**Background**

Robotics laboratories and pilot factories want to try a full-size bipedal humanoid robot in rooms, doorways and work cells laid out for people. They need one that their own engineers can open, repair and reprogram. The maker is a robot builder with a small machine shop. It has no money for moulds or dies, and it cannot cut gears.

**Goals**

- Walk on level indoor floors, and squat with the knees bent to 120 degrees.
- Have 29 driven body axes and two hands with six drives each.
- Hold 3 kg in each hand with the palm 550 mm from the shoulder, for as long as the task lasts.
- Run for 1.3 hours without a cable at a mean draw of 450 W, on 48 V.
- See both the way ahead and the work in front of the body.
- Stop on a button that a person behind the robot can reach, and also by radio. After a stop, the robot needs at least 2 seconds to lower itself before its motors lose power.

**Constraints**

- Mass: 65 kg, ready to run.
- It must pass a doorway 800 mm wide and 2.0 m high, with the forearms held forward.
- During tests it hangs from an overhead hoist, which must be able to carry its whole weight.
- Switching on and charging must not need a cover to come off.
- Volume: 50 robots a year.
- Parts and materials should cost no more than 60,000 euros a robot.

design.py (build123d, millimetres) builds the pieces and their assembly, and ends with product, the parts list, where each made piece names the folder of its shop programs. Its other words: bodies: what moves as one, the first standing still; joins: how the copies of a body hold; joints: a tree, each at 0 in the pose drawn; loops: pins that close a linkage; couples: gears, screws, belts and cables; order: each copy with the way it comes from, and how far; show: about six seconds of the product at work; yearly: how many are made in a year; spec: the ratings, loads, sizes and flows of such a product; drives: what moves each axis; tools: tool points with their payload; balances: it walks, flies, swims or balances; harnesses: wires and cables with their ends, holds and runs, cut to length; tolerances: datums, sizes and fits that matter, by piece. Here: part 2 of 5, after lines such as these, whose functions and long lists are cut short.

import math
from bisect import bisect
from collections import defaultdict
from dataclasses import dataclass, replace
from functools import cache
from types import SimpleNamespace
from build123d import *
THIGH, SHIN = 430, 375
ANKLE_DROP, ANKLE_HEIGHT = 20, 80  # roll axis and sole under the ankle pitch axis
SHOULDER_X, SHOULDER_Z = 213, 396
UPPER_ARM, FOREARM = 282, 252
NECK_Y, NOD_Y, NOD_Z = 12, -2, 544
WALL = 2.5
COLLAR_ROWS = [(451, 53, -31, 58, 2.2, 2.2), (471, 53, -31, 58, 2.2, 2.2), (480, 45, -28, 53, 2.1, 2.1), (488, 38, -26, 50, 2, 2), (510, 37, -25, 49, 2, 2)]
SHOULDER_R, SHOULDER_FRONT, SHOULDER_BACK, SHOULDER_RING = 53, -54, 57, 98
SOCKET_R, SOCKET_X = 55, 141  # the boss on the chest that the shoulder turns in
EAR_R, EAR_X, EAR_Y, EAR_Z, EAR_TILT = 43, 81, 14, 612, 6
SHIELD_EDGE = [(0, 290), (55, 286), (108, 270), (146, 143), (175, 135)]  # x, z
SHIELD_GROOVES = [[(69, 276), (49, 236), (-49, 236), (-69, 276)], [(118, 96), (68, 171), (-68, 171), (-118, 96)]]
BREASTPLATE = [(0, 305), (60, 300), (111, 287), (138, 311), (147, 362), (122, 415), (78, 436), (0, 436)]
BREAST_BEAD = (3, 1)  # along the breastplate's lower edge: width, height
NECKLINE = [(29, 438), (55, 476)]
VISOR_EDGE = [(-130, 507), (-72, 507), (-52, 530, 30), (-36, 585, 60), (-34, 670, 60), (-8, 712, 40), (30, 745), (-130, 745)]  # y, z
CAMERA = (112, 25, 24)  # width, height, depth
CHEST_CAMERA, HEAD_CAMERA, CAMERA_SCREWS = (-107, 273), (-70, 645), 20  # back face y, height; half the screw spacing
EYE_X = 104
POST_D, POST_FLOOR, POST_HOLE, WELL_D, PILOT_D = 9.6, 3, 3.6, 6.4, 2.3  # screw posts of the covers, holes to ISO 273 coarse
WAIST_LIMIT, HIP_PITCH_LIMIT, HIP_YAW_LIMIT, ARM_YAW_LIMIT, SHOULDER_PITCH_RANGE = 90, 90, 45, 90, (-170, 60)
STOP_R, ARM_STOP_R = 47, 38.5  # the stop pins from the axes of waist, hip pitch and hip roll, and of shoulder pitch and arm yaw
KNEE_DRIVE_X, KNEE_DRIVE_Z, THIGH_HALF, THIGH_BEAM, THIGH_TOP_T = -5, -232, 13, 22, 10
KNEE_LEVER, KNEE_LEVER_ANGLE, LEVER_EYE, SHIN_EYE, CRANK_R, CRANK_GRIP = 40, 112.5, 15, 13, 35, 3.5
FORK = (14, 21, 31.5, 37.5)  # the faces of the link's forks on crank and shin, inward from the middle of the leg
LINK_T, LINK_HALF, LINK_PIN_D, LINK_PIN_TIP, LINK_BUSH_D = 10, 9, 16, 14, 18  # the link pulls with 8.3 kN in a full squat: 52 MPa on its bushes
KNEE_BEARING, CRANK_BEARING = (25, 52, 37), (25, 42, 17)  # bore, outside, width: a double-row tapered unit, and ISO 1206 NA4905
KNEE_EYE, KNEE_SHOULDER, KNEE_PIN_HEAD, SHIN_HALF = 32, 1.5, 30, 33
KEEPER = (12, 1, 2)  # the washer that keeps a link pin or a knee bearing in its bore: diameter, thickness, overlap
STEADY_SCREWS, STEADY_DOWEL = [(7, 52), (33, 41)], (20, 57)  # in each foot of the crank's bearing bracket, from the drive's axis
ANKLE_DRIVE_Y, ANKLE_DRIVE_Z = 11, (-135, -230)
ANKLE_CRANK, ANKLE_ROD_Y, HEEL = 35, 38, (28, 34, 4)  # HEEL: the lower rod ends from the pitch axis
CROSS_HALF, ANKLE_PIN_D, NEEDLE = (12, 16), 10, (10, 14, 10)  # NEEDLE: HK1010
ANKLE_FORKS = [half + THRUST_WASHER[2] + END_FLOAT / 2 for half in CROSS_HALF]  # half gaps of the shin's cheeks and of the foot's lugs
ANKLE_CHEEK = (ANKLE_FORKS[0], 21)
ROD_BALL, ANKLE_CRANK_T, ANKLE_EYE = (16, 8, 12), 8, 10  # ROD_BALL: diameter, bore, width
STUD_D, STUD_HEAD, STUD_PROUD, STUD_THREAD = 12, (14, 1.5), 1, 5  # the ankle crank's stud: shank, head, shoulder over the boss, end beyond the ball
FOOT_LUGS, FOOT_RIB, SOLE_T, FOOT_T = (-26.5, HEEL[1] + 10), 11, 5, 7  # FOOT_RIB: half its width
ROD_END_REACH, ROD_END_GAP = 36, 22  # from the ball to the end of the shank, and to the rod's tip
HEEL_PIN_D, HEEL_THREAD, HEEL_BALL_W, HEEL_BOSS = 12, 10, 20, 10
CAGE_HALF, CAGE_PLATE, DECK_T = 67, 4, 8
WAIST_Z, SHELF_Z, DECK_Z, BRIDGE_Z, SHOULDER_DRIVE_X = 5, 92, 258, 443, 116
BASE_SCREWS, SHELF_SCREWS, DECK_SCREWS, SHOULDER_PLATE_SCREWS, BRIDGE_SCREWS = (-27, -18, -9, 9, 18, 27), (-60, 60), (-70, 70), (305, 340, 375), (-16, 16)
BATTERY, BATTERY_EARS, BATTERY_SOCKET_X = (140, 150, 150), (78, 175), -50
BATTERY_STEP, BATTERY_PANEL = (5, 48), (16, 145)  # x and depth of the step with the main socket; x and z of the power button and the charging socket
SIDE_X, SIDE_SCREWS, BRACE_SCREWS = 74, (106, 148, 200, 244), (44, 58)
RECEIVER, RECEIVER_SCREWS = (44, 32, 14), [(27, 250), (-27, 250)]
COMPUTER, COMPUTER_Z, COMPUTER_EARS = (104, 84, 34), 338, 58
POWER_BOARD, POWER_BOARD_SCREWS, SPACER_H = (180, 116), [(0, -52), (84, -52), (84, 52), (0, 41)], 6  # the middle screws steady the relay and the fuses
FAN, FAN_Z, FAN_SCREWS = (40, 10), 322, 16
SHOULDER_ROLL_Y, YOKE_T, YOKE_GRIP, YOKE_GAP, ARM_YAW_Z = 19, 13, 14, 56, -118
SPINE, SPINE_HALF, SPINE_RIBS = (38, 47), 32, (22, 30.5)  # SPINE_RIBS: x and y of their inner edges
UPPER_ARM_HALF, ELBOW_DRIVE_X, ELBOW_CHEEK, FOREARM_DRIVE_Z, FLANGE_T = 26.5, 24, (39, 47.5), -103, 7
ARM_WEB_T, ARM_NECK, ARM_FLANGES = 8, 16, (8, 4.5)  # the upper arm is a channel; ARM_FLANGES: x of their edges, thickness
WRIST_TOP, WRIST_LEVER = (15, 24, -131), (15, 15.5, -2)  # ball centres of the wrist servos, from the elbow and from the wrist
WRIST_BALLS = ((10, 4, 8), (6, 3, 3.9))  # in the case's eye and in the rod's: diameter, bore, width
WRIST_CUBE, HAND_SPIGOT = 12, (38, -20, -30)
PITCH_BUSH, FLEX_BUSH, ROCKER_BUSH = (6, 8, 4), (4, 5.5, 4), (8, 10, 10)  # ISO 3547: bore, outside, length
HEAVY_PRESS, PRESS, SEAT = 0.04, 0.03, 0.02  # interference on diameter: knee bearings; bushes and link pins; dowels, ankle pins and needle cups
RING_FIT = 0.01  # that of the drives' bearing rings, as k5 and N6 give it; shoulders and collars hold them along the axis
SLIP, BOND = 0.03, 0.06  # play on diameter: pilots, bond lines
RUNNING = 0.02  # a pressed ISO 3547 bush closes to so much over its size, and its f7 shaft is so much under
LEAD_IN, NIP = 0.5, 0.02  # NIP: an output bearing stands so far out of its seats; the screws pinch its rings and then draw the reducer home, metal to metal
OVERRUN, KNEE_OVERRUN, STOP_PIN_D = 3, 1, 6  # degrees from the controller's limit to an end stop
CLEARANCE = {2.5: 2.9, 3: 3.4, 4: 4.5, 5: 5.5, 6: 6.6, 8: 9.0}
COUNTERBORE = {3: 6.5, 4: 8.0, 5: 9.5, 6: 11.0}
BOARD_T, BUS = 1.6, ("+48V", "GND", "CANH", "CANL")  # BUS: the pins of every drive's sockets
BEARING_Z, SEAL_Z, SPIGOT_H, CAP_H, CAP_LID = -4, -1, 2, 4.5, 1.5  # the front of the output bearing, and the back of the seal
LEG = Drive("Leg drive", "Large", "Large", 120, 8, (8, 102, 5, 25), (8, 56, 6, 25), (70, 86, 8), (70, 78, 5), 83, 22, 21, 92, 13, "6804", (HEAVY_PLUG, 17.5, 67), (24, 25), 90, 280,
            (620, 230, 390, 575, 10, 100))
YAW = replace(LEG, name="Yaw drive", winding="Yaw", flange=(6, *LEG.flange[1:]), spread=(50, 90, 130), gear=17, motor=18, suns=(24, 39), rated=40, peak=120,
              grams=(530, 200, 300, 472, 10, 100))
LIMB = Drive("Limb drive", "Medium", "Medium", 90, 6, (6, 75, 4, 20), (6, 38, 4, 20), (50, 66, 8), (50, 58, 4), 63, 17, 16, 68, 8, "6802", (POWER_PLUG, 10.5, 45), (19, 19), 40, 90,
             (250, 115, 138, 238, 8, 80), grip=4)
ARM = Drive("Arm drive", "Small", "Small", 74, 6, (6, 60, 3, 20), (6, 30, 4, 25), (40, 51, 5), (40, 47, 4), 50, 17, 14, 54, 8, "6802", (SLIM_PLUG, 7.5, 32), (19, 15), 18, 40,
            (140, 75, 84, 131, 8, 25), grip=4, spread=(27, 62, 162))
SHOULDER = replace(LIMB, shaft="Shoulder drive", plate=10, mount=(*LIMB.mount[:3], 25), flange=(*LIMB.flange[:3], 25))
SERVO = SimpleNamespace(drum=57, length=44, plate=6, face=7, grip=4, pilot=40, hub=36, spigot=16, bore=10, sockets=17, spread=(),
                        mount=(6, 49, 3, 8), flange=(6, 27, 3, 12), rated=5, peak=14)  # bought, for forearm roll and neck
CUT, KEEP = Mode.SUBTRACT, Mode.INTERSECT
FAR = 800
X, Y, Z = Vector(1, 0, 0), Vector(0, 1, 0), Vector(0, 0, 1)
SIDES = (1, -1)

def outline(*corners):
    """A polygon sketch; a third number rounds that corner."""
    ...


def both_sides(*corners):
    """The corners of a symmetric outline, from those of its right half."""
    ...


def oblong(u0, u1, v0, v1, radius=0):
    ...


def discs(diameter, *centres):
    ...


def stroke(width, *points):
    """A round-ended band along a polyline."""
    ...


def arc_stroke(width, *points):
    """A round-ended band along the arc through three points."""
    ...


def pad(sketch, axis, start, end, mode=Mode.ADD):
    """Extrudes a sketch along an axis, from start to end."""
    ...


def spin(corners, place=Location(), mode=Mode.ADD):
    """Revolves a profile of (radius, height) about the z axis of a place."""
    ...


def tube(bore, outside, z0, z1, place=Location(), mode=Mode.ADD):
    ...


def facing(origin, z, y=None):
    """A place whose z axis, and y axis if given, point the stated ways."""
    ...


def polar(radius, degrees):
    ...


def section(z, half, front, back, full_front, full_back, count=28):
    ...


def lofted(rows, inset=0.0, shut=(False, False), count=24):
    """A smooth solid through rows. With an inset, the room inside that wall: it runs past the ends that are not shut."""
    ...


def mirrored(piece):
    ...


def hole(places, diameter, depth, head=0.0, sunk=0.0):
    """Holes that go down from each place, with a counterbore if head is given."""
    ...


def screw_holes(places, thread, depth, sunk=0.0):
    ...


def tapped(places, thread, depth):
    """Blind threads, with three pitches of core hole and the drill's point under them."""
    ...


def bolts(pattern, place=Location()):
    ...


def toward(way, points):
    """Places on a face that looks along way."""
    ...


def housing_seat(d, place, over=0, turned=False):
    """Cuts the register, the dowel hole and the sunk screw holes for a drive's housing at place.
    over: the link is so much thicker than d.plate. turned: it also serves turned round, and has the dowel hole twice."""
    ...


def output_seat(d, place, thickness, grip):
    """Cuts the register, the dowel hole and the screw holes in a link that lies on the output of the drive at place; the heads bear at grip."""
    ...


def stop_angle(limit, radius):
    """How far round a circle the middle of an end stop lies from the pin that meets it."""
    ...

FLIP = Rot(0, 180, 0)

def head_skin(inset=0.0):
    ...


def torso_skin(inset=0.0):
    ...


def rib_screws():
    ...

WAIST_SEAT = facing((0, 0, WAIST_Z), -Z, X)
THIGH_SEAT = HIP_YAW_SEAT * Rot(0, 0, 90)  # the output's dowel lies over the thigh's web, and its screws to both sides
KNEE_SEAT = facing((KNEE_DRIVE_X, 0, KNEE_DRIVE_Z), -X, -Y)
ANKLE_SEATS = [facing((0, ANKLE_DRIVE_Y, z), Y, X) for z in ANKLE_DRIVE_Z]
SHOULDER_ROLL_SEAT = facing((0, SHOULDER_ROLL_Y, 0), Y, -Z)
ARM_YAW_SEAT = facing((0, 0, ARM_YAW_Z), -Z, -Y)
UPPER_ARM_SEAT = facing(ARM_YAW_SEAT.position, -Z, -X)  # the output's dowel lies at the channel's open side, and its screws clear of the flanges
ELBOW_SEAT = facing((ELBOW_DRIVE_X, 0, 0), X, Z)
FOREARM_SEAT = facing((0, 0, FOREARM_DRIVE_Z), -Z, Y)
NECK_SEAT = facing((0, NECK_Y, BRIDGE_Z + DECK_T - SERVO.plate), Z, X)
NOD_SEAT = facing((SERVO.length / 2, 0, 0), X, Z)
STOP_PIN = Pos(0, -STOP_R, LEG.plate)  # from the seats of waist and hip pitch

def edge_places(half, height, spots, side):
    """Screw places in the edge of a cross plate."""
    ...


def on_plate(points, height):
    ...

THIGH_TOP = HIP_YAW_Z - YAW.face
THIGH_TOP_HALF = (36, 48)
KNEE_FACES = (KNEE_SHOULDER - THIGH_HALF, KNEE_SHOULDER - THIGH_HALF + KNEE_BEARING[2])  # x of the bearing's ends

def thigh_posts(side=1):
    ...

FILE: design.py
def thigh_stops():
    """Two pins that meet the dowel of the yaw drive's housing."""
    r = YAW.mount[1] / 2
    return [Pos(*polar(r, side * stop_angle(HIP_YAW_LIMIT, r)), THIGH_TOP) for side in SIDES]


def beside_bore(diameter):
    """How far a keeper's screw stands from the axis of what it keeps."""
    return (diameter + KEEPER[0]) / 2 - KEEPER[2]


BEARING_KEEPER = facing((KNEE_FACES[1], 0, beside_bore(KNEE_BEARING[1]) - THIGH), X)
STEADY_SEAT = facing((-THIGH_HALF, 0, KNEE_DRIVE_Z), -X, Y)


def in_both_feet(points, height=0):
    return [Pos(side * along, back, height) for back, along in points for side in SIDES]


def make_thigh_frame():
    under, z, eye = THIGH_TOP - THIGH_TOP_T, KNEE_DRIVE_Z, KNEE_FACES[1]
    with BuildPart() as part:
        pad(outline(*both_sides((THIGH_TOP_HALF[1], under), (THIGH_TOP_HALF[1], z + 48, 12), (66, z + 26, 40), (66, z - 24, 40), (THIGH_BEAM, z - 84, 40), (THIGH_BEAM, 44 - THIGH, 30),
                                (KNEE_EYE, 14 - THIGH, 30), (KNEE_EYE, -KNEE_EYE - THIGH, KNEE_EYE))), "x", -THIGH_HALF, eye)
        pad(outline((THIGH_HALF, 0), (THIGH_HALF, 70 - THIGH, 20), (eye, 38 - THIGH), (FAR, 38 - THIGH), (FAR, 0)), "y", -FAR, FAR, CUT)
        pad(discs(LEG.drum + 1, (0, z)), "x", KNEE_DRIVE_X, THIGH_HALF, CUT)
        for side in SIDES:
            pad(outline(*both_sides((22, z - 70, 5.5), (11, z - 90, 20), (11, 78 - THIGH, 5.5))), "x", side * 3, side * THIGH_HALF, CUT)
        pad(discs(KNEE_BEARING[1] - HEAVY_PRESS, (0, -THIGH)), "x", *KNEE_FACES, CUT)
        pad(discs(KNEE_BEARING[1] - 6, (0, -THIGH)), "x", -THIGH_HALF, THIGH_HALF, CUT)
        pad(oblong(*(side * half for half in THIGH_TOP_HALF for side in SIDES), 7), "z", under, THIGH_TOP)
        output_seat(YAW, THIGH_SEAT, THIGH_TOP_T, THIGH_TOP_T)
        hole(thigh_stops(), STOP_PIN_D - SEAT, THIGH_TOP_T)
        housing_seat(LEG, KNEE_SEAT, turned=True)
        for seat in (STEADY_SEAT, STEADY_SEAT * Rot(0, 0, 180)):
            hole([seat * at for at in in_both_feet(STEADY_SCREWS)], 5, LEG.plate)
            hole([seat * at for at in in_both_feet([STEADY_DOWEL])], 8 - SEAT, LEG.plate - 1)
        tapped(thigh_posts(1) + thigh_posts(-1), 3, 7)
        tapped([BEARING_KEEPER], 4, 8)
    return part.part


def crank(radius, lever, eye):
    """A disc with an eye toward +y."""
    slope = math.asin((radius - eye) / lever)
    tip, flank = lever + eye / math.sin(slope), radius * (1 + math.sin(slope)) / math.cos(slope)
    return outline((flank, -radius, radius), (0, tip, eye), (-flank, -radius, radius))


def link_pin_seat(place):
    """Reams a fork's outer cheek for the pin's head and its inner one for the tip, and taps the keeper's hole toward +y."""
    hole([place], LINK_PIN_TIP, FORK[3] - FORK[0], LINK_PIN_D, FORK[3] - FORK[2] + 1)
    hole([place * Pos(0, beside_bore(LINK_PIN_D))], 4, FORK[3] - FORK[2])


CRANK_FORK = [x + KNEE_DRIVE_X for x in FORK]  # over the drive's face
CRANK_JOURNAL = CRANK_FORK[3] + 4
CRANK_PIN = Pos(0, KNEE_LEVER, CRANK_FORK[3]) * Rot(0, 0, 180)
CRANK_FLANGE = Rot(0, 0, 180)  # the output's dowel lies opposite the pin


def make_left_knee_crank():
    """A fork that holds the link in double shear. Its journal ends inside the outboard bearing, so that a washer clamps the inner ring against the shoulder."""
    face, inner, outer, top = CRANK_FORK
    r, end = (CRANK_BEARING[0] + RING_FIT) / 2, CRANK_JOURNAL + CRANK_BEARING[2] - 0.5
    with BuildPart() as part:
        pad(crank(CRANK_R, KNEE_LEVER, LEVER_EYE), "z", face, top)
        pad(outline((FAR, -FAR), (-4, -FAR), (-4, 18), (-FAR, 18), (-FAR, FAR), (FAR, FAR)), "z", inner, outer, CUT)  # the link's sweep
        spin([(0, top), (r + 2.5, top), (r + 2.5, CRANK_JOURNAL), (r, CRANK_JOURNAL), (r, end - 1.5), (r - 0.2, end - 1.5), (r - 0.2, end), (0, end)])
        tube(0, LEG.spigot, face, face + SPIGOT_H + 1, mode=CUT)
        hole(bolts(LEG.flange, Pos(0, 0, top)), CLEARANCE[6], top - face, COUNTERBORE[6], top - face - CRANK_GRIP)
        hole([CRANK_FLANGE * Pos(0, LEG.flange[1] / 2, inner)], LEG.flange[2] + SEAT, inner - face)
        link_pin_seat(CRANK_PIN)
        tapped([Pos(0, 0, end)], 8, 19)
    return part.part


def make_right_knee_crank(): return mirrored(make_left_knee_crank())


STEADY_FOOT = CRANK_JOURNAL - LEG.plate
STEADY_TOP = STEADY_FOOT + 14
STEADY_KEEPER = Pos(0, beside_bore(CRANK_BEARING[1]), STEADY_FOOT) * FLIP  # it holds the outer ring against the lip


def make_knee_crank_bracket():
    """It bridges the crank and carries its outboard bearing. The crank's flanks meet its feet at both ends of the knee's travel."""
    _, outside, width = CRANK_BEARING
    normal = KNEE_LEVER_ANGLE - KNEE_OVERRUN - math.degrees(math.acos((CRANK_R - LEVER_EYE) / KNEE_LEVER))
    near, far = (tuple(Vector(polar(CRANK_R, 90 - normal)) + Vector(polar(reach, -normal)))[:2] for reach in (14, 30))
    foot = [(63, far[1], 3), (63, 29, 6), (44, 40, 6), (32, 40, 3)]
    with BuildPart() as part:
        pad(outline(*both_sides((12, -27, 27), (*far, 10), *foot[:-1])), "z", STEADY_FOOT, STEADY_TOP)
        for side in SIDES:
            pad(outline(*((side * u, *rest) for u, *rest in (near, far, *foot))), "z", 0, STEADY_FOOT)
        tube(0, outside + 11, STEADY_FOOT, STEADY_FOOT + width + 2)
        tube(0, outside - RING_FIT, STEADY_FOOT, STEADY_FOOT + width, mode=CUT)
        tube(0, outside - 4, STEADY_FOOT, FAR, mode=CUT)
        screw_holes(in_both_feet(STEADY_SCREWS, STEADY_TOP), 5, STEADY_TOP)
        hole([at * FLIP for at in in_both_feet([STEADY_DOWEL])], 8 + SEAT, 10)
        tapped([STEADY_KEEPER], 4, 9)
    return part.part


LINK_LENGTH = THIGH + KNEE_DRIVE_Z


def make_knee_link():
    r = LEVER_EYE - 0.5
    with BuildPart() as part:
        pad(outline(*both_sides((r, -r, r), (r, 5, 20), (LINK_HALF, 20, 20), (LINK_HALF, LINK_LENGTH - 20, 20), (r, LINK_LENGTH - 5, 20), (r, LINK_LENGTH + r, r))), "z", 0, LINK_T)
        hole(on_plate([(0, 0), (0, LINK_LENGTH)], LINK_T), LINK_BUSH_D, LINK_T)
    return part.part


def make_link_pin():
    """Head and tip are pressed into the fork. The journal between them slides through the bush and stops on the inner cheek."""
    head, journal, tip = (LINK_PIN_D + PRESS) / 2, (LINK_PIN_D - RUNNING) / 2, (LINK_PIN_TIP + PRESS) / 2
    neck, shoulder, end = FORK[2] - FORK[3] + 0.2, FORK[1] - FORK[3], FORK[0] - FORK[3] + 0.2
    with BuildPart() as part:
        spin([(0, end), (tip - 0.3, end), (tip, end + 0.8), (tip, shoulder), (journal - 0.3, shoulder), (journal, shoulder + LEAD_IN), (journal, neck), (head, neck),
              (head, -0.3), (head - 0.3, 0), (0, 0)])
    return part.part


def make_knee_pin():
    """Its head slides in the inner cheek and clamps the cones against the outer one, so the fork is not squeezed."""
    r, head, start, end = (KNEE_BEARING[0] + SEAT) / 2, (KNEE_PIN_HEAD - SEAT) / 2, 0.3 - FORK[1], SHIN_HALF - 0.5
    with BuildPart() as part:
        spin([(0, start), (head, start), (head, KNEE_FACES[0] - LEAD_IN), (head - LEAD_IN, KNEE_FACES[0]), (r, KNEE_FACES[0]), (r, end - 1), (r - 0.6, end), (0, end)])
        tapped([Pos(0, 0, end)], 8, 21)
    return part.part


SHIN_BACK, CALF_HALF = ANKLE_DRIVE_Y + LIMB.plate, LIMB.drum / 2 + 3
SHIN_BACK_POSTS = toward(Y, [(0, SHIN_BACK, z) for z in (-83, -282)])


def shin_side_posts(side):
    return toward(X * side, [(side * SHIN_HALF, -10, -70), (side * CALF_HALF, -10, sum(ANKLE_DRIVE_Z) / 2), (side * ANKLE_CHEEK[1], -8, -324)])


SHIN_LEVER = polar(KNEE_LEVER, KNEE_LEVER_ANGLE)
SHIN_PIN = facing((-FORK[3], *SHIN_LEVER), -X, -Z)
SHIN_TIE = (SHIN_HALF - 3, -14, -44)  # the floor of the recess that keeps the knee cable's tie clear of the thigh cover


def make_left_shin_frame():
    upper, lower = ANKLE_DRIVE_Z
    wide, cheek, (y, z) = CALF_HALF, KNEE_FACES[1] + 1, SHIN_LEVER
    calf_side = [(SHIN_HALF, -95, 12), (wide, upper + 18, 40), (wide, lower - 16, 40), (ANKLE_CHEEK[1], -300, 30), (ANKLE_CHEEK[1], -SHIN - 20),
                 (ANKLE_CHEEK[0], -SHIN - 20), (ANKLE_CHEEK[0], 42 - SHIN, 6.5)]
    with BuildPart() as part:
        pad(outline((-SHIN_HALF, -58, 20), (-FORK[3], -36, 20), (-FORK[3], 70), (-FORK[0], 70), (-FORK[0], -62, 10.5), (cheek, -62, 10.5), (cheek, 70), (SHIN_HALF, 70),
                    *both_sides(*calf_side)), "y", -40, 40)
        pad(outline((cheek, -23), (KNEE_FACES[1], -18), (KNEE_FACES[1], 15), (cheek, 19)), "y", -18, 18)  # the land for the cones, with a ramp to lead them in
        pad(outline((y - SHIN_EYE, z + 2 * SHIN_EYE, SHIN_EYE), (21, 26, 20), (21, -24, 20), (SHIN_BACK, -44, 20), (SHIN_BACK, -296, 30), (13, -330, 30), (13, -SHIN - 13, 13),
                    (-13, -SHIN - 13, 13), (-13, -345, 30), (y - SHIN_EYE, -285, 30)), "x", -wide, wide, KEEP)
        pad(outline((-40, -58), (-18, -30, 20), (-18, 19, 18), (18, 19, 18), (18, -8, 10), (11, -19, 6.5), (11, -32, 6.5), (40, -70), (40, 80), (-40, 80)), "x", 20, wide, CUT)
        for floor, end in ((-15, -28), (-40, 13)):  # the link's sweep
            pad(oblong(-FORK[2], -FORK[1], end, 90, 5.2), "y", floor, 40, CUT)
        for seat in ANKLE_SEATS:
            tube(0, LIMB.drum + 1, -60, 0, seat, CUT)
            housing_seat(LIMB, seat)
        pad(discs(KNEE_BEARING[0]), "x", 0, wide, CUT)
        pad(discs(KNEE_PIN_HEAD), "x", -wide, 0, CUT)
        link_pin_seat(SHIN_PIN)
        pad(discs(16.5, SHIN_TIE[1:]), "x", SHIN_TIE[0], wide, CUT)
        pad(discs(ANKLE_PIN_D - SEAT, (0, -SHIN)), "x", -wide, wide, CUT)
        tapped(shin_side_posts(1) + shin_side_posts(-1) + SHIN_BACK_POSTS, 3, 7)
    return part.part


def make_right_shin_frame(): return mirrored(make_left_shin_frame())


STUD_SEAT = Pos(0, ANKLE_CRANK, LIMB.face)
STUD_SHOULDER = ANKLE_ROD_Y - ROD_BALL[2] / 2 - ANKLE_DRIVE_Y - LIMB.face


def make_ankle_crank():
    boss = STUD_SHOULDER - STUD_PROUD
    with BuildPart() as part:
        pad(crank(25, ANKLE_CRANK, ANKLE_EYE), "z", LIMB.face, LIMB.face + ANKLE_CRANK_T)
        output_seat(LIMB, Location(), ANKLE_CRANK_T, LIMB.grip)
        tube(0, 2 * ANKLE_EYE - 1, 0, boss, STUD_SEAT)
        hole([STUD_SEAT * FLIP], STUD_D, boss, STUD_HEAD[0] + 0.5, STUD_HEAD[1])
    return part.part


def make_ankle_crank_stud():
    """It is pressed through the crank from behind. The nut clamps the ball on a plain h6 journal against a steel shoulder, so no preload passes through the crank."""
    head, sunk, shank, journal = STUD_HEAD[0] / 2, STUD_HEAD[1], (STUD_D + PRESS) / 2, ROD_BALL[1] / 2
    end = STUD_SHOULDER + ROD_BALL[2] + STUD_THREAD
    with BuildPart() as part:
        spin([(0, 0), (head, 0), (head, sunk), (shank, sunk), (shank, STUD_SHOULDER - 1), (shank - 0.3, STUD_SHOULDER), (journal, STUD_SHOULDER),
              (journal, end - 0.8), (journal - 0.8, end), (0, end)])
    return part.part


def rod_span(k):
    """From ball to ball of an ankle rod: the cranks lie level when the heel lever does."""
    return math.dist((ANKLE_CRANK, ANKLE_ROD_Y, SHIN + ANKLE_DRIVE_Z[k]), (HEEL[0], math.hypot(*HEEL[1:]), 0))


def ankle_rod(k):
    half = round(rod_span(k)) / 2 - ROD_END_GAP
    with BuildPart() as part:
        spin([(0, -half), (3.2, -half), (4, 0.8 - half), (4, half - 0.8), (3.2, half), (0, half)])
    return part.part


def make_long_ankle_rod(): return ankle_rod(0)
def make_short_ankle_rod(): return ankle_rod(1)


def make_ankle_cross(stock=0):
    """stock: what is left for the grinder on the four faces that run on the thrust washers."""
    wide, long = (half + stock for half in CROSS_HALF)
    with BuildPart() as part:
        pad(outline(*both_sides((long, -ANKLE_DROP - wide), (long, -9), (11, -2, 8), (11, 11, 11))), "x", -wide, wide)
        pad(outline(*both_sides((wide, -ANKLE_DROP - wide, wide), (wide, 12))), "y", -long, long, KEEP)
        pad(discs(NEEDLE[1] - SEAT), "x", -wide, wide, CUT)
        pad(discs(NEEDLE[1] - SEAT, (0, -ANKLE_DROP)), "y", -long, long, CUT)  # N6: the bores close the drawn cups to size
    return part.part


def ankle_pin(grip):
    """The needles' raceway, ground to h6, with the groove for a DIN 6799 7 clip."""
    r = (ANKLE_PIN_D - 0.004) / 2
    with BuildPart() as part:
        spin([(0, -2.5), (6.5, -2.5), (6.5, -0.5), (r, -0.5, 0.5), (r, grip + 0.1), (3.5, grip + 0.1), (3.5, grip + 1.1), (r, grip + 1.1), (r, grip + 2.3),
              (r - LEAD_IN, grip + 2.8), (0, grip + 2.8)])
    return part.part


def make_ankle_pitch_pin(): return ankle_pin(2 * ANKLE_CHEEK[1])
def make_ankle_roll_pin(): return ankle_pin(FOOT_LUGS[1] - FOOT_LUGS[0])


def make_heel_pin():
    """Its plain shank runs through both balls and stops just short of their outer faces, so that the nuts clamp balls, spacers and rib together."""
    seat, thread, shoulder = (HEEL_PIN_D - SLIP) / 2, HEEL_THREAD / 2, HEEL[0] + HEEL_BALL_W / 2 - 2.5
    half = [(seat, shoulder - LEAD_IN), (seat - LEAD_IN, shoulder), (thread, shoulder), (thread, shoulder + 13), (thread - 1, shoulder + 14), (0, shoulder + 14)]
    with BuildPart() as part:
        spin([*half, *((r, -z) for r, z in reversed(half))])
    return part.part


FOOT_FLOOR = SOLE_T - ANKLE_HEIGHT


def foot_posts(side):
    return toward(X * side, [(side * 39, y, FOOT_FLOOR + FOOT_T / 2 + 0.5) for y in (-130, 25)])


def make_foot_plate():
    top, gap = FOOT_FLOOR + FOOT_T, ANKLE_FORKS[1]
    with BuildPart() as part:
        pad(outline(*both_sides((39, -170, 12), (39, 70, 24))), "z", FOOT_FLOOR, top)
        pad(outline((-150, top), (-46, -46, 20), (FOOT_LUGS[0], -36, 8.5), (FOOT_LUGS[0], -10, 3), (-gap, -10), (-gap, -44, 6.5), (gap, -44, 6.5), (gap, -8),
                    (HEEL[1] - 7, HEEL[2] + HEEL_BOSS, HEEL_BOSS), (FOOT_LUGS[1], HEEL[2] + HEEL_BOSS, HEEL_BOSS), (FOOT_LUGS[1], -48, 10), (60, top, 10.5), (66, top), (66, top - 1), (-150, top - 1)),
            "x", -FOOT_RIB, FOOT_RIB)
        pad(discs(ANKLE_PIN_D - SEAT, (0, -ANKLE_DROP)), "y", *FOOT_LUGS, CUT)
        pad(discs(HEEL_PIN_D, HEEL[1:]), "x", -FOOT_RIB, FOOT_RIB, CUT)
        tapped(foot_posts(1) + foot_posts(-1), 3, 7)
    return part.part


def make_sole():
    with BuildPart() as part:
        pad(outline(*both_sides((46, -175, 14), (44, 75, 24))), "z", 0, SOLE_T)
    return part.part


# ================================================================ Torso cage, neck and head frame
CAGE_OUT, BATTERY_BACK = CAGE_HALF + CAGE_PLATE, 1 - CAGE_HALF + BATTERY[1]
SHOULDER_PLATE_X = SHOULDER_DRIVE_X + LIMB.plate - DECK_T / 2
BRACE_Z = WAIST_Z - YAW.end_z
CAGE_SCREWS = ([(x, WAIST_Z - YAW.plate / 2) for x in BASE_SCREWS] + [(x, SHELF_Z + DECK_T / 2) for x in SHELF_SCREWS]
               + [(x, DECK_Z + DECK_T / 2) for x in DECK_SCREWS] + both_sides(*((SHOULDER_PLATE_X, z) for z in SHOULDER_PLATE_SCREWS))
               + both_sides(*((SIDE_X + DECK_T / 2, z) for z in SIDE_SCREWS), *((x, BRACE_Z + DECK_T / 2) for x in BRACE_SCREWS)))
UPPER_BACK_POSTS, LOWER_BACK_POSTS, HATCH_POSTS = both_sides((104, 302), (100, 382)), both_sides((40, 50), (92, 272)), both_sides((78, 120), (78, 225))
CHEST_TIES, SHIELD_TIES = both_sides((138, 305), (74, 460)), both_sides((122, 150), (87, 48))
COMPUTER_SCREWS = both_sides((COMPUTER_EARS, COMPUTER_Z - 25), (COMPUTER_EARS, COMPUTER_Z + 25))
STOP_BUTTON_Y, STOP_BUTTON_Z, PEDESTAL_D, PEDESTAL_SCREWS, IMU_SCREWS = 116, 412, 34, both_sides((22, 404)), both_sides((19, 86))


def make_waist_plate():
    with BuildPart() as part:
        pad(outline(*both_sides((33, -CAGE_HALF, 4), (62, -30, 20), (62, 30, 20), (33, CAGE_HALF, 4))), "z", WAIST_Z - YAW.plate, WAIST_Z)
        housing_seat(YAW, WAIST_SEAT)
        hole([WAIST_SEAT * STOP_PIN], STOP_PIN_D - SEAT, YAW.plate)
        for side in SIDES:
            tapped(edge_places(CAGE_HALF, WAIST_Z - YAW.plate / 2, BASE_SCREWS, side), 4, 10)
    return part.part


def cage_plate(top):
    pad(outline(*both_sides((30, WAIST_Z - YAW.plate - 0.5, 2), (85, 88, 10), (85, 245, 20), (124, 296, 6), (124, 388, 6), *top)), "z", 0, CAGE_PLATE)
    pad(outline(*both_sides((16, 18, 6), (34, 78, 6))), "z", 0, CAGE_PLATE, CUT)
    pad(oblong(-46, 46, 304, 372, 8), "z", 0, CAGE_PLATE, CUT)
    for side in SIDES:
        pad(oblong(side * 68, side * 108, 312, 370, 8), "z", 0, CAGE_PLATE, CUT)
    screw_holes(on_plate(CAGE_SCREWS, CAGE_PLATE), 4, CAGE_PLATE)
    hole(on_plate(COMPUTER_SCREWS, CAGE_PLATE), 3, CAGE_PLATE)


def make_cage_front_plate():
    with BuildPart() as part:
        cage_plate([])
        for side in SIDES:
            pad(outline((side * 70, 122, 6), (side * 70, 236, 6), (side * 10, 179, 6)), "z", 0, CAGE_PLATE, CUT)
            pad(outline((-62, 179 + side * 70, 6), (62, 179 + side * 70, 6), (0, 179 + side * 11, 6)), "z", 0, CAGE_PLATE, CUT)
        screw_holes(on_plate(both_sides((CAMERA_SCREWS, CHEST_CAMERA[1])), CAGE_PLATE), 4, CAGE_PLATE)
        hole(on_plate(IMU_SCREWS, CAGE_PLATE), 3, CAGE_PLATE)
    return part.part


def make_cage_back_plate():
    floor = SHELF_Z + DECK_T
    with BuildPart() as part:
        cage_plate([(34, 388, 8), (20, STOP_BUTTON_Z + 18, 8)])
        pad(oblong(-BATTERY[0] / 2 - 0.5, BATTERY[0] / 2 + 0.5, floor, floor + BATTERY[2] + 1, 5), "z", 0, CAGE_PLATE, CUT)
        pad(oblong(BATTERY_SOCKET_X - 14, BATTERY_SOCKET_X + 14, 271, 294, 6), "z", 0, CAGE_PLATE, CUT)
        hole([Pos(0, STOP_BUTTON_Z, CAGE_PLATE)], 20, CAGE_PLATE)
        hole(on_plate(UPPER_BACK_POSTS + LOWER_BACK_POSTS + HATCH_POSTS + PEDESTAL_SCREWS + both_sides(BATTERY_EARS), CAGE_PLATE), 3, CAGE_PLATE)
    return part.part


def cross_plate(half, screws):
    pad(oblong(-half, half, -CAGE_HALF, CAGE_HALF, 3), "z", 0, DECK_T)
    for side in SIDES:
        pad(oblong(side * 6, side * (half - 14), -CAGE_HALF + 17, CAGE_HALF - 17, 8), "z", 0, DECK_T, CUT)
        tapped(edge_places(CAGE_HALF, DECK_T / 2, screws, side), 4, 10)


def make_cage_side_plate():
    """With the front plate, the shelf and the deck, two of these make a box round the battery. Drawn in (y, z)."""
    middle, inside, rail = (SHELF_Z + DECK_Z) / 2, CAGE_HALF - 15, (DECK_Z - SHELF_Z) / 2 - 13
    with BuildPart() as part:
        pad(oblong(-CAGE_HALF, CAGE_HALF, SHELF_Z, DECK_Z - 0.5, 2), "z", 0, DECK_T)
        for side in SIDES:
            pad(outline((side * inside, middle - 62, 5), (side * inside, middle + 62, 5), (side * 5, middle, 5)), "z", 0, DECK_T, CUT)
            pad(outline((-48, middle + side * rail, 5), (48, middle + side * rail, 5), (0, middle + side * 7, 5)), "z", 0, DECK_T, CUT)
            pad(discs(8, *((side * CAGE_HALF, z) for x, z in HATCH_POSTS if x > 0)), "z", 0, DECK_T, CUT)  # room for the tips of the hatch's screws
            tapped(toward(X * side, [(side * CAGE_HALF, z, DECK_T / 2) for z in SIDE_SCREWS]), 4, 10)
        hole(on_plate(RECEIVER_SCREWS, DECK_T), 3, DECK_T)
    return part.part


def brace_screws(height):
    return [Pos(0, 0, height) * Rot(0, 0, 90) * at for at in rib_screws()]


def make_waist_brace():
    """Two of these tie the cage's plates to the back of the waist drive."""
    with BuildPart() as part:
        pad(outline((23, -CAGE_HALF, 1), (64, -CAGE_HALF, 3), (70, -20, 30), (70, 20, 30), (64, CAGE_HALF, 3), (23, CAGE_HALF, 1)), "z", 0, DECK_T)
        tube(0, YAW.shield_d + 0.6, 0, DECK_T, mode=CUT)
        screw_holes([at for at in brace_screws(DECK_T) if at.position.X > 0], 4, DECK_T)
        for side in SIDES:
            tapped(edge_places(CAGE_HALF, DECK_T / 2, BRACE_SCREWS, side), 4, 10)
    return part.part


def make_stop_pedestal():
    """It carries the stop button out through the back cover."""
    with BuildPart() as part:
        pad(discs(PEDESTAL_D, (0, STOP_BUTTON_Z)), "y", CAGE_OUT, STOP_BUTTON_Y)
        pad(stroke(11, *PEDESTAL_SCREWS), "y", CAGE_OUT, CAGE_OUT + 4)
        pad(discs(PEDESTAL_D - 6, (0, STOP_BUTTON_Z)), "y", CAGE_OUT, STOP_BUTTON_Y - 4, CUT)
        pad(discs(16.2, (0, STOP_BUTTON_Z)), "y", CAGE_OUT, STOP_BUTTON_Y, CUT)  # IEC 60947-5-1 panel hole
        pad(discs(POST_HOLE, *PEDESTAL_SCREWS), "y", CAGE_OUT, CAGE_OUT + 4, CUT)
    return part.part


def make_battery_shelf():
    with BuildPart() as part:
        cross_plate(BATTERY[0] / 2 + 2, SHELF_SCREWS)
    return part.part


POWER_BOARD_HOLES = both_sides(*POWER_BOARD_SCREWS)


def make_electronics_deck():
    with BuildPart() as part:
        cross_plate(POWER_BOARD[0] / 2 + 2, DECK_SCREWS)
        hole(on_plate(POWER_BOARD_HOLES, DECK_T), 3, DECK_T)
    return part.part

def make_power_board():
    with BuildPart() as part:
        pad(oblong(-POWER_BOARD[0] / 2, POWER_BOARD[0] / 2, -POWER_BOARD[1] / 2, POWER_BOARD[1] / 2, 3), "z", 0, BOARD_T)
        hole(on_plate(POWER_BOARD_HOLES, BOARD_T), 3.2, BOARD_T)
    return part.part


FAN_HOLES = [(FAN_SCREWS, FAN_SCREWS), (-FAN_SCREWS, -FAN_SCREWS)]


SHOULDER_STOP = polar(ARM_STOP_R, sum(SHOULDER_PITCH_RANGE) / 2)  # the pin goes into the rear one of two holes


def make_shoulder_plate():
    """Built on the shoulder pitch drive's axis, y up."""
    inner, top, fan = LIMB.plate - DECK_T, BRIDGE_Z - SHOULDER_Z, Pos(0, FAN_Z - SHOULDER_Z, LIMB.plate)
    with BuildPart() as part:
        pad(outline(*both_sides((CAGE_HALF, -100, 3), (CAGE_HALF, -10, 8), (44, 32, 20), (24, top, 4))), "z", inner, LIMB.plate)
        tube(0, LIMB.drum + 0.6, inner, 0, mode=CUT)
        housing_seat(LIMB, Rot(0, 0, 90), turned=True)
        hole(on_plate(both_sides(SHOULDER_STOP), LIMB.plate), STOP_PIN_D - SEAT, LIMB.plate)
        hole([fan], FAN[0] - 3, DECK_T)
        hole([fan * Pos(*at) for at in both_sides(*FAN_HOLES)], 3, DECK_T)
        for side in SIDES:
            pad(oblong(side * 26, side * 50, -92, -50, 6), "z", inner, LIMB.plate, CUT)
            tapped(toward(X * side, [(side * CAGE_HALF, z - SHOULDER_Z, inner + DECK_T / 2) for z in SHOULDER_PLATE_SCREWS]), 4, 10)
        tapped(toward(Y, [(x, top, LIMB.plate / 2) for x in BRIDGE_SCREWS]), 4, 10)
    return part.part


COLLAR_SCREWS = both_sides((43, NECK_Y))


def bridge_screws(height):
    return [Pos(side * (SHOULDER_DRIVE_X + LIMB.plate / 2), y, height) for side in SIDES for y in BRIDGE_SCREWS]


def make_shoulder_bridge():
    end, top = SHOULDER_DRIVE_X + DECK_T + 0.5, BRIDGE_Z + DECK_T
    with BuildPart() as part:
        pad(outline(*both_sides((end, -23, 5), (end, 23, 5), (70, 23, 20), (40, 48, 12))), "z", BRIDGE_Z, top)
        tube(0, SERVO.drum + 0.6, -5, 0, NECK_SEAT, CUT)
        housing_seat(SERVO, NECK_SEAT)
        screw_holes(bridge_screws(top), 4, DECK_T, 4)
        screw_holes(on_plate(COLLAR_SCREWS, top), 3, DECK_T)
        hole(on_plate(both_sides((EYE_X, 0)), top), 8, DECK_T)
    return part.part


NOD = Pos(0, NOD_Y, NOD_Z)


def make_neck_post():
    foot, wall, r = NECK_SEAT.position.Z + SERVO.face, NOD_SEAT.position.X, SERVO.drum / 2 + 1
    with BuildPart() as part:
        pad(oblong(-18, wall + SERVO.plate, NECK_Y - 17, NECK_Y + 17), "z", foot, foot + FLANGE_T)
        pad(outline((NECK_Y - 17, foot), (NECK_Y + 17, foot), (NECK_Y + 17, NOD_Z + r, r), (NOD_Y - r, NOD_Z + r, r), (NOD_Y - r, NOD_Z - 17, 20),
                    (NECK_Y - 17, NOD_Z - 36, 9)), "x", wall, wall + SERVO.plate)
        output_seat(SERVO, NECK_SEAT, FLANGE_T, FLANGE_T)
        housing_seat(SERVO, NOD * NOD_SEAT)
    return part.part


HEAD_POSTS, HEAD_TIES = toward(Y, [(x, 62, 600) for x in (-22, 22)]), both_sides((48, 678), (52, 585))


def make_head_frame():
    wall, (front, eyes) = NOD_SEAT.position.X + SERVO.face, HEAD_CAMERA
    with BuildPart() as part:
        pad(outline((NOD_Y - 8, NOD_Z - 38, 19), (62, 585, 6), (62, 612, 6), (front + 20, eyes + 9, 6), (front, eyes + 9), (front, eyes - 16, 6)), "x", wall, wall + FLANGE_T)
        pad(outline((-18, 570, 6.5), (22, 570, 6.5), (42, 604, 6.5), (-52, 638, 6.5)), "x", wall, wall + FLANGE_T, CUT)
        pad(oblong(front, front + 6, eyes - 9, eyes + 9), "x", -28, wall)
        pad(oblong(54, 62, 594, 606), "x", -28, wall)
        output_seat(SERVO, NOD * NOD_SEAT, FLANGE_T, FLANGE_T)
        screw_holes(toward(-Y, [(side * CAMERA_SCREWS, front, eyes) for side in SIDES]), 4, 6)
        hole(HEAD_POSTS, 3, 8)
    return part.part


def make_camera_spacer():
    with BuildPart() as part:
        pad(stroke(14, (-CAMERA_SCREWS, 0), (CAMERA_SCREWS, 0)), "y", CHEST_CAMERA[0], -CAGE_OUT)
        pad(stroke(8, (-9, 0), (9, 0)), "y", CHEST_CAMERA[0], -CAGE_OUT, CUT)
        pad(discs(CLEARANCE[4], (-CAMERA_SCREWS, 0), (CAMERA_SCREWS, 0)), "y", CHEST_CAMERA[0], -CAGE_OUT, CUT)
    return part.part


# ================================================================ Arms
YOKE_REACH, YOKE_ROOT = SHOULDER_X - SHOULDER_DRIVE_X, SHOULDER_ROLL_Y + SHOULDER.face
YOKE_TUNNEL = YOKE_GAP + 7.5  # the cable's way from the pitch bore to the back, from the shoulder centre


def make_shoulder_yoke():
    r, top, back = LIMB.hub / 2, YOKE_REACH - YOKE_GAP, YOKE_ROOT + YOKE_T
    flank = ARM_STOP_R - r + 0.3
    swing = (SHOULDER_PITCH_RANGE[1] - SHOULDER_PITCH_RANGE[0]) / 2 + OVERRUN - math.degrees((flank - STOP_PIN_D / 2) / ARM_STOP_R)
    with BuildPart() as part:
        tube(0, 2 * ARM_STOP_R + STOP_PIN_D, LIMB.face, LIMB.face + 6)
        pad(arc_stroke(2 * flank, *(polar(ARM_STOP_R, 90 + way * swing) for way in (-1, 0, 1))), "z", LIMB.face, top, CUT)  # leaves the lug that meets the stop pin
        tube(0, LIMB.hub, LIMB.face, top)
        pad(outline(*both_sides((r, -r, r), (r, back))), "z", top - 15, top)
        pad(outline(*both_sides((r, top), (r, YOKE_REACH + r, r))), "y", YOKE_ROOT, back)
        output_seat(LIMB, Location(), top - LIMB.face, YOKE_GRIP)
        output_seat(SHOULDER, facing((0, SHOULDER_ROLL_Y, YOKE_REACH), Y, Z), YOKE_T, SHOULDER.grip)
        pad(discs(10, (0, YOKE_REACH - YOKE_TUNNEL)), "y", 0, back, CUT)
        pad(oblong(-3.5, 3.5, YOKE_REACH - YOKE_TUNNEL, YOKE_REACH), "y", back - 9, back, CUT)
    return part.part


SHOULDER_POSTS, SHOULDER_TIES, SHOULDER_SEAM = toward(Y, [(0, SPINE[1], z) for z in (-72, -98)]), both_sides((39, -56)), YOKE_ROOT - 1


def arm_stop(side):
    return facing((side * ARM_STOP_R, 0, ARM_YAW_Z - ARM.plate), -Z)


def make_shoulder_link():
    r, foot, back = SHOULDER.drum / 2, ARM_YAW_Z - ARM.plate, SHOULDER_ROLL_Y + SHOULDER.plate
    with BuildPart() as part:
        pad(outline((SHOULDER_ROLL_Y, r), (back, r), (back, 5 - r, 5.2), (SPINE[1], 5 - r), (SPINE[1], ARM_YAW_Z),
                    (SPINE_RIBS[1], ARM_YAW_Z), (SPINE_RIBS[1], -r - 6), (SHOULDER_ROLL_Y, -r - 6)), "x", -r, r)
        pad(outline(*both_sides((40, foot), (40, ARM_YAW_Z), (SPINE_HALF, ARM_YAW_Z, 6.5), (SPINE_HALF, -36, 12), (r, -16, 40), (r, r, r))), "y", 0, SPINE[1], KEEP)
        pad(oblong(-SPINE_RIBS[0] - 5, SPINE_RIBS[0] + 5, ARM_YAW_Z, -r - 6, 8.2), "y", 0, SPINE[0], CUT)
        tube(SHOULDER_RING, 2 * SHOULDER_RING, foot, 11 - r, mode=CUT)
        tube(0, SHOULDER_RING, foot, ARM_YAW_Z)
        housing_seat(SHOULDER, SHOULDER_ROLL_SEAT, over=4)
        housing_seat(ARM, ARM_YAW_SEAT)
        hole([arm_stop(side) for side in SIDES], STOP_PIN_D - SEAT, ARM.plate)
        hole(SHOULDER_POSTS, 3, SPINE[1] - SPINE[0])
    return part.part


ELBOW = Pos(0, 0, -UPPER_ARM)
UPPER_ARM_TIES = both_sides((0, -226), (37, -150))


def upper_arm_posts(side):
    return toward(Y * side, [(0, side * UPPER_ARM_HALF, -162)])


def make_upper_arm_link():
    top, r, web, (edge, wall) = ARM_YAW_Z - ARM.face, ARM.drum / 2, ELBOW_DRIVE_X + ARM_WEB_T, ARM_FLANGES
    ear, reach = polar(ARM_STOP_R, ARM_YAW_LIMIT + OVERRUN - 90)[1] + STOP_PIN_D / 2, ARM_STOP_R + 2  # the ears that meet the stop pin
    with BuildPart() as part:
        pad(outline(*both_sides((UPPER_ARM_HALF, top), (UPPER_ARM_HALF, -182, 12), (ARM_NECK, -208, 12), (ARM_NECK, 37 - UPPER_ARM, 9), (r, 17 - UPPER_ARM, 30), (r, -r - UPPER_ARM, r))),
            "x", -22, web)
        pad(outline((-23, top - FLANGE_T), (-22, top - FLANGE_T), (-8, -168, 10), (edge, -184, 10), (edge, -FAR), (-23, -FAR)), "y", -r, r, CUT)
        pad(outline(*both_sides((UPPER_ARM_HALF - wall, top - FLANGE_T, 5.2), (UPPER_ARM_HALF - wall, -181, 8), (ARM_NECK - wall, -207, 16), (ARM_NECK - wall, -UPPER_ARM))),
            "x", -22, ELBOW_DRIVE_X, CUT)
        pad(discs(ARM.drum + 0.6, (0, -UPPER_ARM)), "x", -22, ELBOW_DRIVE_X, CUT)
        pad(oblong(-FAR, FAR, -FAR, 33 - UPPER_ARM), "x", -22, ELBOW_DRIVE_X, CUT)
        pad(oblong(ear, ear + 10, -reach, reach), "z", top - FLANGE_T, top)
        output_seat(ARM, UPPER_ARM_SEAT, FLANGE_T, FLANGE_T)
        housing_seat(ARM, ELBOW * ELBOW_SEAT, over=ARM_WEB_T - ARM.plate)
        hole(upper_arm_posts(1) + upper_arm_posts(-1), 3, 5)
    return part.part


ELBOW_TIES = both_sides((33.8, -86))


def elbow_posts(side=1):
    return toward(Y * side, [(0, side * 34, FOREARM_DRIVE_Z - SERVO.plate / 2)])


def make_elbow_link():
    foot, face = FOREARM_DRIVE_Z - SERVO.plate, ELBOW_DRIVE_X + ARM.face
    with BuildPart() as part:
        pad(outline((ELBOW_CHEEK[1], -15), (ELBOW_CHEEK[1], 15), (35.5, 15, 6.5), (18, 34, 10), (-30, 34, 22), (-30, -34, 22), (18, -34, 10),
                    (35.5, -15, 6.5)), "z", foot, FOREARM_DRIVE_Z + 7)
        pad(oblong(-FAR, SERVO.drum / 2 + 0.5, -FAR, FAR), "z", FOREARM_DRIVE_Z, 0, CUT)  # leaves a heel between cheek and plate
        pad(discs(ARM.hub - 1), "x", face, ELBOW_CHEEK[1])
        pad(outline(*both_sides((15, foot), (15, -93, 12), (21, -78, 30), (21, 21, 21))), "x", *ELBOW_CHEEK)
        pad(stroke(12, (0, -38), (0, -52)), "x", *ELBOW_CHEEK, CUT)
        output_seat(ARM, ELBOW_SEAT, ELBOW_CHEEK[1] - face, FLANGE_T)
        pad(oblong(-2.5, 2.5, -38, 0), "x", ELBOW_CHEEK[1] - 4, ELBOW_CHEEK[1], CUT)  # cable groove
        housing_seat(SERVO, FOREARM_SEAT)
        tapped(elbow_posts(1) + elbow_posts(-1), 3, 7)
    return part.part


CONE_POSTS, CONE_FRONT_POSTS = toward(Y, [(x, 31, -121) for x in (-5.5, 5.5)]), toward(-Y, [(0, -30, -172)])
LUG, PRONG, FOREARM_HALF = ROCKER_BUSH[2] / 2, 6, WRIST_TOP[0] - WRIST_BALLS[0][2] / 2  # half widths of the yoke's lugs, of the frame's prongs and of the frame


def make_forearm_frame():
    top, gap, half = FOREARM_DRIVE_Z - SERVO.face, WRIST_CUBE / 2 + 0.1, FOREARM_HALF
    under = top - FLANGE_T
    with BuildPart() as part:
        pad(oblong(-19, 19, -30, 31, 7.5), "z", under, top)
        pad(outline((-30, under), (-30, -182, 20), (-PRONG, -218, 20), (-PRONG, -FOREARM - PRONG, PRONG), (PRONG, -FOREARM - PRONG, PRONG), (PRONG, -213, 20), (-20, -176, 20),
                    (-20, under, 4.2), (20, under, 4.2), (20, WRIST_TOP[2] - 6, 3), (31, WRIST_TOP[2] - 6, 5), (31, top), (-30, top)), "x", -half, half)
        pad(oblong(-gap, gap, -FOREARM - 20, 19 - FOREARM, 3.2), "y", -PRONG, PRONG, CUT)
        pad(discs(PITCH_BUSH[1], (0, -FOREARM)), "x", -half, half, CUT)
        pad(discs(WRIST_BALLS[0][1], WRIST_TOP[1:]), "x", -half, half, CUT)
        output_seat(SERVO, FOREARM_SEAT, FLANGE_T, FLANGE_T)
        tapped(CONE_POSTS + CONE_FRONT_POSTS, 3, 7)
    return part.part


def make_wrist_cross():
    with BuildPart() as part:
        Box(WRIST_CUBE, WRIST_CUBE, WRIST_CUBE - 2)
        pad(discs(PITCH_BUSH[0]), "x", -WRIST_CUBE, WRIST_CUBE, CUT)
        pad(discs(FLEX_BUSH[0] - SEAT), "y", -WRIST_CUBE, WRIST_CUBE, CUT)
    return part.part


def make_wrist_pitch_pin():
    """The flex pin goes through its middle and locks it in the cross."""
    with BuildPart() as part:
        Cylinder((PITCH_BUSH[0] - RUNNING) / 2, 2 * FOREARM_HALF)
        chamfer(part.edges().filter_by(GeomType.CIRCLE), LEAD_IN)
        pad(discs(FLEX_BUSH[0] + 0.1), "y", -WRIST_CUBE, WRIST_CUBE, CUT)
    return part.part


ROCKER_END, ROCKER_SLOT, ROCKER_RING = WRIST_LEVER[0] + 3.2, 10, (7, 9.6, 0.6)  # crescent ring: groove, outside, thickness


def make_wrist_rocker():
    """It turns in the yoke as the hand pitches, and the servos' eyes swing in its forks as the hand flexes."""
    r, end, (_, pin, width), (groove, collar, ring) = (ROCKER_BUSH[0] - RUNNING) / 2, ROCKER_END, WRIST_BALLS[1], ROCKER_RING
    face = LUG + 0.05
    with BuildPart() as part:
        spin([(0, -end), (r - LEAD_IN, -end), (r, LEAD_IN - end), (r, -face - 1), (collar / 2, -face - 1), (collar / 2, -face), (r, -face),
              (r, face), (groove / 2, face), (groove / 2, face + ring + 0.1), (r, face + ring + 0.1), (r, end - LEAD_IN), (r - LEAD_IN, end), (0, end)])
        for side in SIDES:
            pad(oblong(-width / 2 - 0.05, width / 2 + 0.05, side * (end - ROCKER_SLOT), side * FAR), "x", -r, r, CUT)
            pad(discs(pin - SEAT, (0, side * WRIST_LEVER[0])), "y", -r, r, CUT)
    return part.part


def hand_screws(radius):
    return [facing((*polar(radius, a), sum(HAND_SPIGOT[1:]) / 2), (*polar(1, a), 0)) for a in (45, 135, 225, 315)]


def make_wrist_yoke():
    diameter, top, bottom = HAND_SPIGOT
    gap, boss, (_, y, z) = WRIST_CUBE / 2 + 0.1, ROCKER_BUSH[1] / 2 + 2, WRIST_LEVER
    with BuildPart() as part:
        tube(12, diameter - SLIP, bottom, top)
        for side in SIDES:
            pad(outline(*both_sides((LUG, top), (LUG, LUG, LUG))), "y", side * gap, side * (gap + FLEX_BUSH[2]))
        pad(outline((gap + FLEX_BUSH[2], top), (gap + FLEX_BUSH[2], z + boss), (y + boss, z + boss, boss), (y + boss, z - boss, boss), (diameter / 2, top + 4, 6), (diameter / 2, top)), "x", -LUG, LUG)
        pad(discs(FLEX_BUSH[1]), "y", -20, y, CUT)
        pad(discs(ROCKER_BUSH[1], (y, z)), "x", -LUG, LUG, CUT)
        tapped(hand_screws(diameter / 2), 3, 7)
    return part.part


# ================================================================ Covers, cut from the skins
def keep_half(side, seam=0):
    """Keeps what lies behind (1) or before (-1) the seam."""
    pad(oblong(-FAR, FAR, -FAR, FAR), "y", seam, side * FAR, KEEP)


def ties(points, side, y=0):
    """Places where two halves are screwed to each other."""
    return toward(Y * side, [(x, y, z) for x, z in points])


def hollow(room, wells=(), pilots=()):
    """Takes the room out and leaves a post at each place: with a well for a screw, or with a pilot hole for its thread."""
    with BuildPart(mode=Mode.PRIVATE) as inside:
        add(room)
        for at in [*wells, *pilots]:
            tube(0, POST_D, 0, 160, at * Rot(0, 0, 20), CUT)
    add(inside.part, mode=CUT)
    if wells:
        hole([at * Pos(0, 0, 160) for at in wells], POST_HOLE, 160, WELL_D, 160 - POST_FLOOR)
    if pilots:
        hole([at * FLIP for at in pilots], PILOT_D, 9)


def fan_shape(start, end, radius=200):
    """A sector about the origin; angles count from straight down toward the first axis."""
    return outline((0, 0), *(polar(radius, start + (end - start) * k / 4 - 90) for k in range(5)))


def largest(part):
    """The piece without the crumbs that an opening leaves."""
    with BuildPart() as kept:
        add(part.solids().sort_by(SortBy.VOLUME)[-1])
    return kept.part


def front_grooves(skin, depth, *sketches):
    """Sinks the sketches, drawn in (x, z), into the front of a skin."""
    with BuildPart(mode=Mode.PRIVATE) as grooves:
        for sketch in sketches:
            pad(sketch, "y", -150, -30)
        add(Pos(0, depth, 0) * skin, mode=CUT)
    add(grooves.part, mode=CUT)


def camera_outline(height, gap=0.0):
    half = (CAMERA[0] - CAMERA[1]) / 2
    return stroke(CAMERA[1] + 2 * gap, (-half, height), (half, height))


# ---------------------------------------------------------------- Head and neck
EAR_SEAT = Pos(EAR_X, EAR_Y, EAR_Z) * Rot(0, 90 + EAR_TILT, 0)
VISOR_TIE_Y, CHIN_EDGE = -44, [(-120, 480), (-20, 480), (-20, 521), (-120, 521)]
CHIN_SWEEP = 95  # the opening under the chin lets it pass the collar with the head turned aside and lowered


def neck_sweep(reach=80):
    loft([Pos(0, NECK_Y + 2, height) * oblong(-39.5, 39.5, -half, half, 30) for height, half in ((490, reach), (NOD_Z, 46))], mode=CUT)


def make_visor():
    with BuildPart() as part:
        add(head_skin())
        pad(outline(*VISOR_EDGE), "x", -FAR, FAR, KEEP)
        hollow(head_skin(WALL), pilots=ties(HEAD_TIES, -1, VISOR_TIE_Y))
        pad(camera_outline(HEAD_CAMERA[1], 0.5), "y", -FAR, -50, CUT)
    return part.part


def make_head_shell():
    with BuildPart() as part:
        add(head_skin())
        for side in SIDES:
            tube(0, 2 * EAR_R + 4, -22, 0, Pos(side * EAR_X, EAR_Y, EAR_Z) * Rot(0, side * (90 + EAR_TILT), 0))
        pad(outline(*VISOR_EDGE), "x", -FAR, FAR, CUT)
        for at in ties(HEAD_TIES, 1, VISOR_TIE_Y):
            tube(0, POST_D - 0.4, 0, 25, at)
        hollow(head_skin(WALL), wells=HEAD_POSTS + ties(HEAD_TIES, 1, VISOR_TIE_Y))
        neck_sweep()
        pad(outline(*CHIN_EDGE), "x", -FAR, FAR, CUT)
    return largest(part.part)


def make_chin_cover():
    with BuildPart() as part:
        add(head_skin())
        pad(outline(*CHIN_EDGE), "x", -FAR, FAR, KEEP)
        pad(outline(*VISOR_EDGE), "x", -FAR, FAR, CUT)
        add(head_skin(WALL), mode=CUT)
        neck_sweep(CHIN_SWEEP)
    return largest(part.part)


def make_ear_disc():
    with BuildPart() as part:
        spin([(0, 0), (EAR_R, 0), (EAR_R - 1, 4.5, 2), (EAR_R - 9, 5), (EAR_R - 11, 3.5), (0, 3.5)])
    return part.part


@cache
def collar_skin(inset=0.0):
    return lofted(COLLAR_ROWS, inset, count=14)


def neck_opening(gap):
    _, half, front, back, *full = COLLAR_ROWS[0]
    return Face(section(0, half + gap, front - gap, back + gap, *full))


def make_neck_collar():
    with BuildPart() as part:
        add(torso_skin())
        pad(outline(*both_sides(*((x - 0.3, z + 0.3) for x, z in NECKLINE))), "y", -FAR, -2, KEEP)
        add(torso_skin(WALL), mode=CUT)
        add(collar_skin())
        hollow(collar_skin(WALL), pilots=on_plate(COLLAR_SCREWS, COLLAR_ROWS[0][0]))
    return part.part


# ---------------------------------------------------------------- Torso
BACK_SPLIT, HATCH = 286, (86, 94, 276)  # half width, bottom and top of the hatch


def back_posts(points):
    return toward(Y, [(x, CAGE_OUT, z) for x, z in points])


def shield_outline():
    return outline(*both_sides(*SHIELD_EDGE, (SHIELD_EDGE[-1][0], -10)))


def shoulder_sockets():
    for side in SIDES:
        spin([(0, 120), (SOCKET_R, 120), (SOCKET_R, SOCKET_X, 3), (0, SOCKET_X)], facing((0, 0, SHOULDER_Z), X * side, (0, 1, 0.3)))


def shoulder_openings():
    pad(discs(LIMB.hub + 5, (0, SHOULDER_Z)), "x", -FAR, FAR, CUT)
    for side in SIDES:
        pad(discs(2 * math.hypot(YOKE_ROOT + YOKE_T, LIMB.hub / 2) + 3, (0, SHOULDER_Z)), "x", side * (SOCKET_X + 0.2), side * FAR, CUT)
    pad(neck_opening(0.3), "z", 455, 500, CUT)
    pad(discs(15, (EYE_X, 0), (-EYE_X, 0)), "z", 455, 500, CUT)


def make_chest_cover():
    with BuildPart(mode=Mode.PRIVATE) as breastplate:
        add(Pos(0, -2, 0) * torso_skin())
        pad(outline(*both_sides(*BREASTPLATE)), "y", -FAR, -30, KEEP)
    with BuildPart(mode=Mode.PRIVATE) as bead:
        add(Pos(0, -2 - BREAST_BEAD[1], 0) * torso_skin())
        pad(stroke(BREAST_BEAD[0], *both_sides(*BREASTPLATE[4::-1])), "y", -FAR, -30, KEEP)
    with BuildPart() as part:
        add(torso_skin())
        shoulder_sockets()
        keep_half(-1)
        pad(shield_outline(), "y", -FAR, FAR, CUT)
        front_grooves(torso_skin(), 1.1, *(stroke(2.4, *ends) for ends in zip(both_sides(BREASTPLATE[2]), both_sides(SHIELD_EDGE[2]))))
        add(breastplate.part)
        add(bead.part)
        hollow(torso_skin(WALL), pilots=ties(CHEST_TIES, -1))
        pad(outline(*both_sides(*NECKLINE)), "y", -FAR, 1, CUT)
        shoulder_openings()
    return largest(part.part)


def make_abdomen_shield():
    with BuildPart() as part:
        add(torso_skin())
        pad(shield_outline(), "y", -FAR, 0, KEEP)
        front_grooves(torso_skin(), 1.1, *(stroke(2.4, *line) for line in SHIELD_GROOVES))
        hollow(torso_skin(WALL), pilots=ties(SHIELD_TIES, -1))
        pad(camera_outline(CHEST_CAMERA[1], 0.5), "y", -FAR, -50, CUT)
    return largest(part.part)


def make_upper_back_cover():
    with BuildPart() as part:
        add(torso_skin())
        shoulder_sockets()
        pad(oblong(-FAR, FAR, BACK_SPLIT, FAR), "y", 0, FAR, KEEP)
        hollow(torso_skin(WALL), wells=back_posts(UPPER_BACK_POSTS) + ties(CHEST_TIES, 1))
        shoulder_openings()
        pad(oblong(-COLLAR_ROWS[0][1] - 0.4, COLLAR_ROWS[0][1] + 0.4, -1, NECK_Y), "z", 455, 500, CUT)
        pad(discs(PEDESTAL_D + 1.5, (0, STOP_BUTTON_Z)), "y", CAGE_OUT, FAR, CUT)
        for k in range(6):
            pad(stroke(4, (-42, 313 + 10 * k), (42, 313 + 10 * k)), "y", CAGE_OUT, FAR, CUT)
        for k in range(3):
            pad(stroke(4, (10, FAN_Z - 4 + 8 * k), (46, FAN_Z - 4 + 8 * k)), "x", -FAR, FAR, CUT)
    return largest(part.part)


def make_lower_back_cover():
    with BuildPart() as part:
        add(torso_skin())
        pad(oblong(-FAR, FAR, -FAR, BACK_SPLIT), "y", 0, FAR, KEEP)
        hollow(torso_skin(WALL), wells=back_posts(LOWER_BACK_POSTS) + ties(SHIELD_TIES, 1))
        pad(oblong(-HATCH[0], HATCH[0], *HATCH[1:], 12), "y", CAGE_OUT, FAR, CUT)
    return part.part


def make_battery_hatch():
    with BuildPart(mode=Mode.PRIVATE) as room:
        add(torso_skin(WALL))
        pad(stroke(32 + 2 * WALL, *both_sides(BATTERY_PANEL)), "y", BATTERY_BACK + 1, FAR, CUT)  # a well down to the power button and the charging socket
    with BuildPart() as part:
        add(torso_skin())
        pad(oblong(0.5 - HATCH[0], HATCH[0] - 0.5, HATCH[1] + 0.5, HATCH[2] - 0.5, 11.5), "y", CAGE_OUT - 5, FAR, KEEP)
        hollow(room.part, wells=back_posts(HATCH_POSTS))
        pad(stroke(32, *both_sides(BATTERY_PANEL)), "y", 0, FAR, CUT)
    return part.part
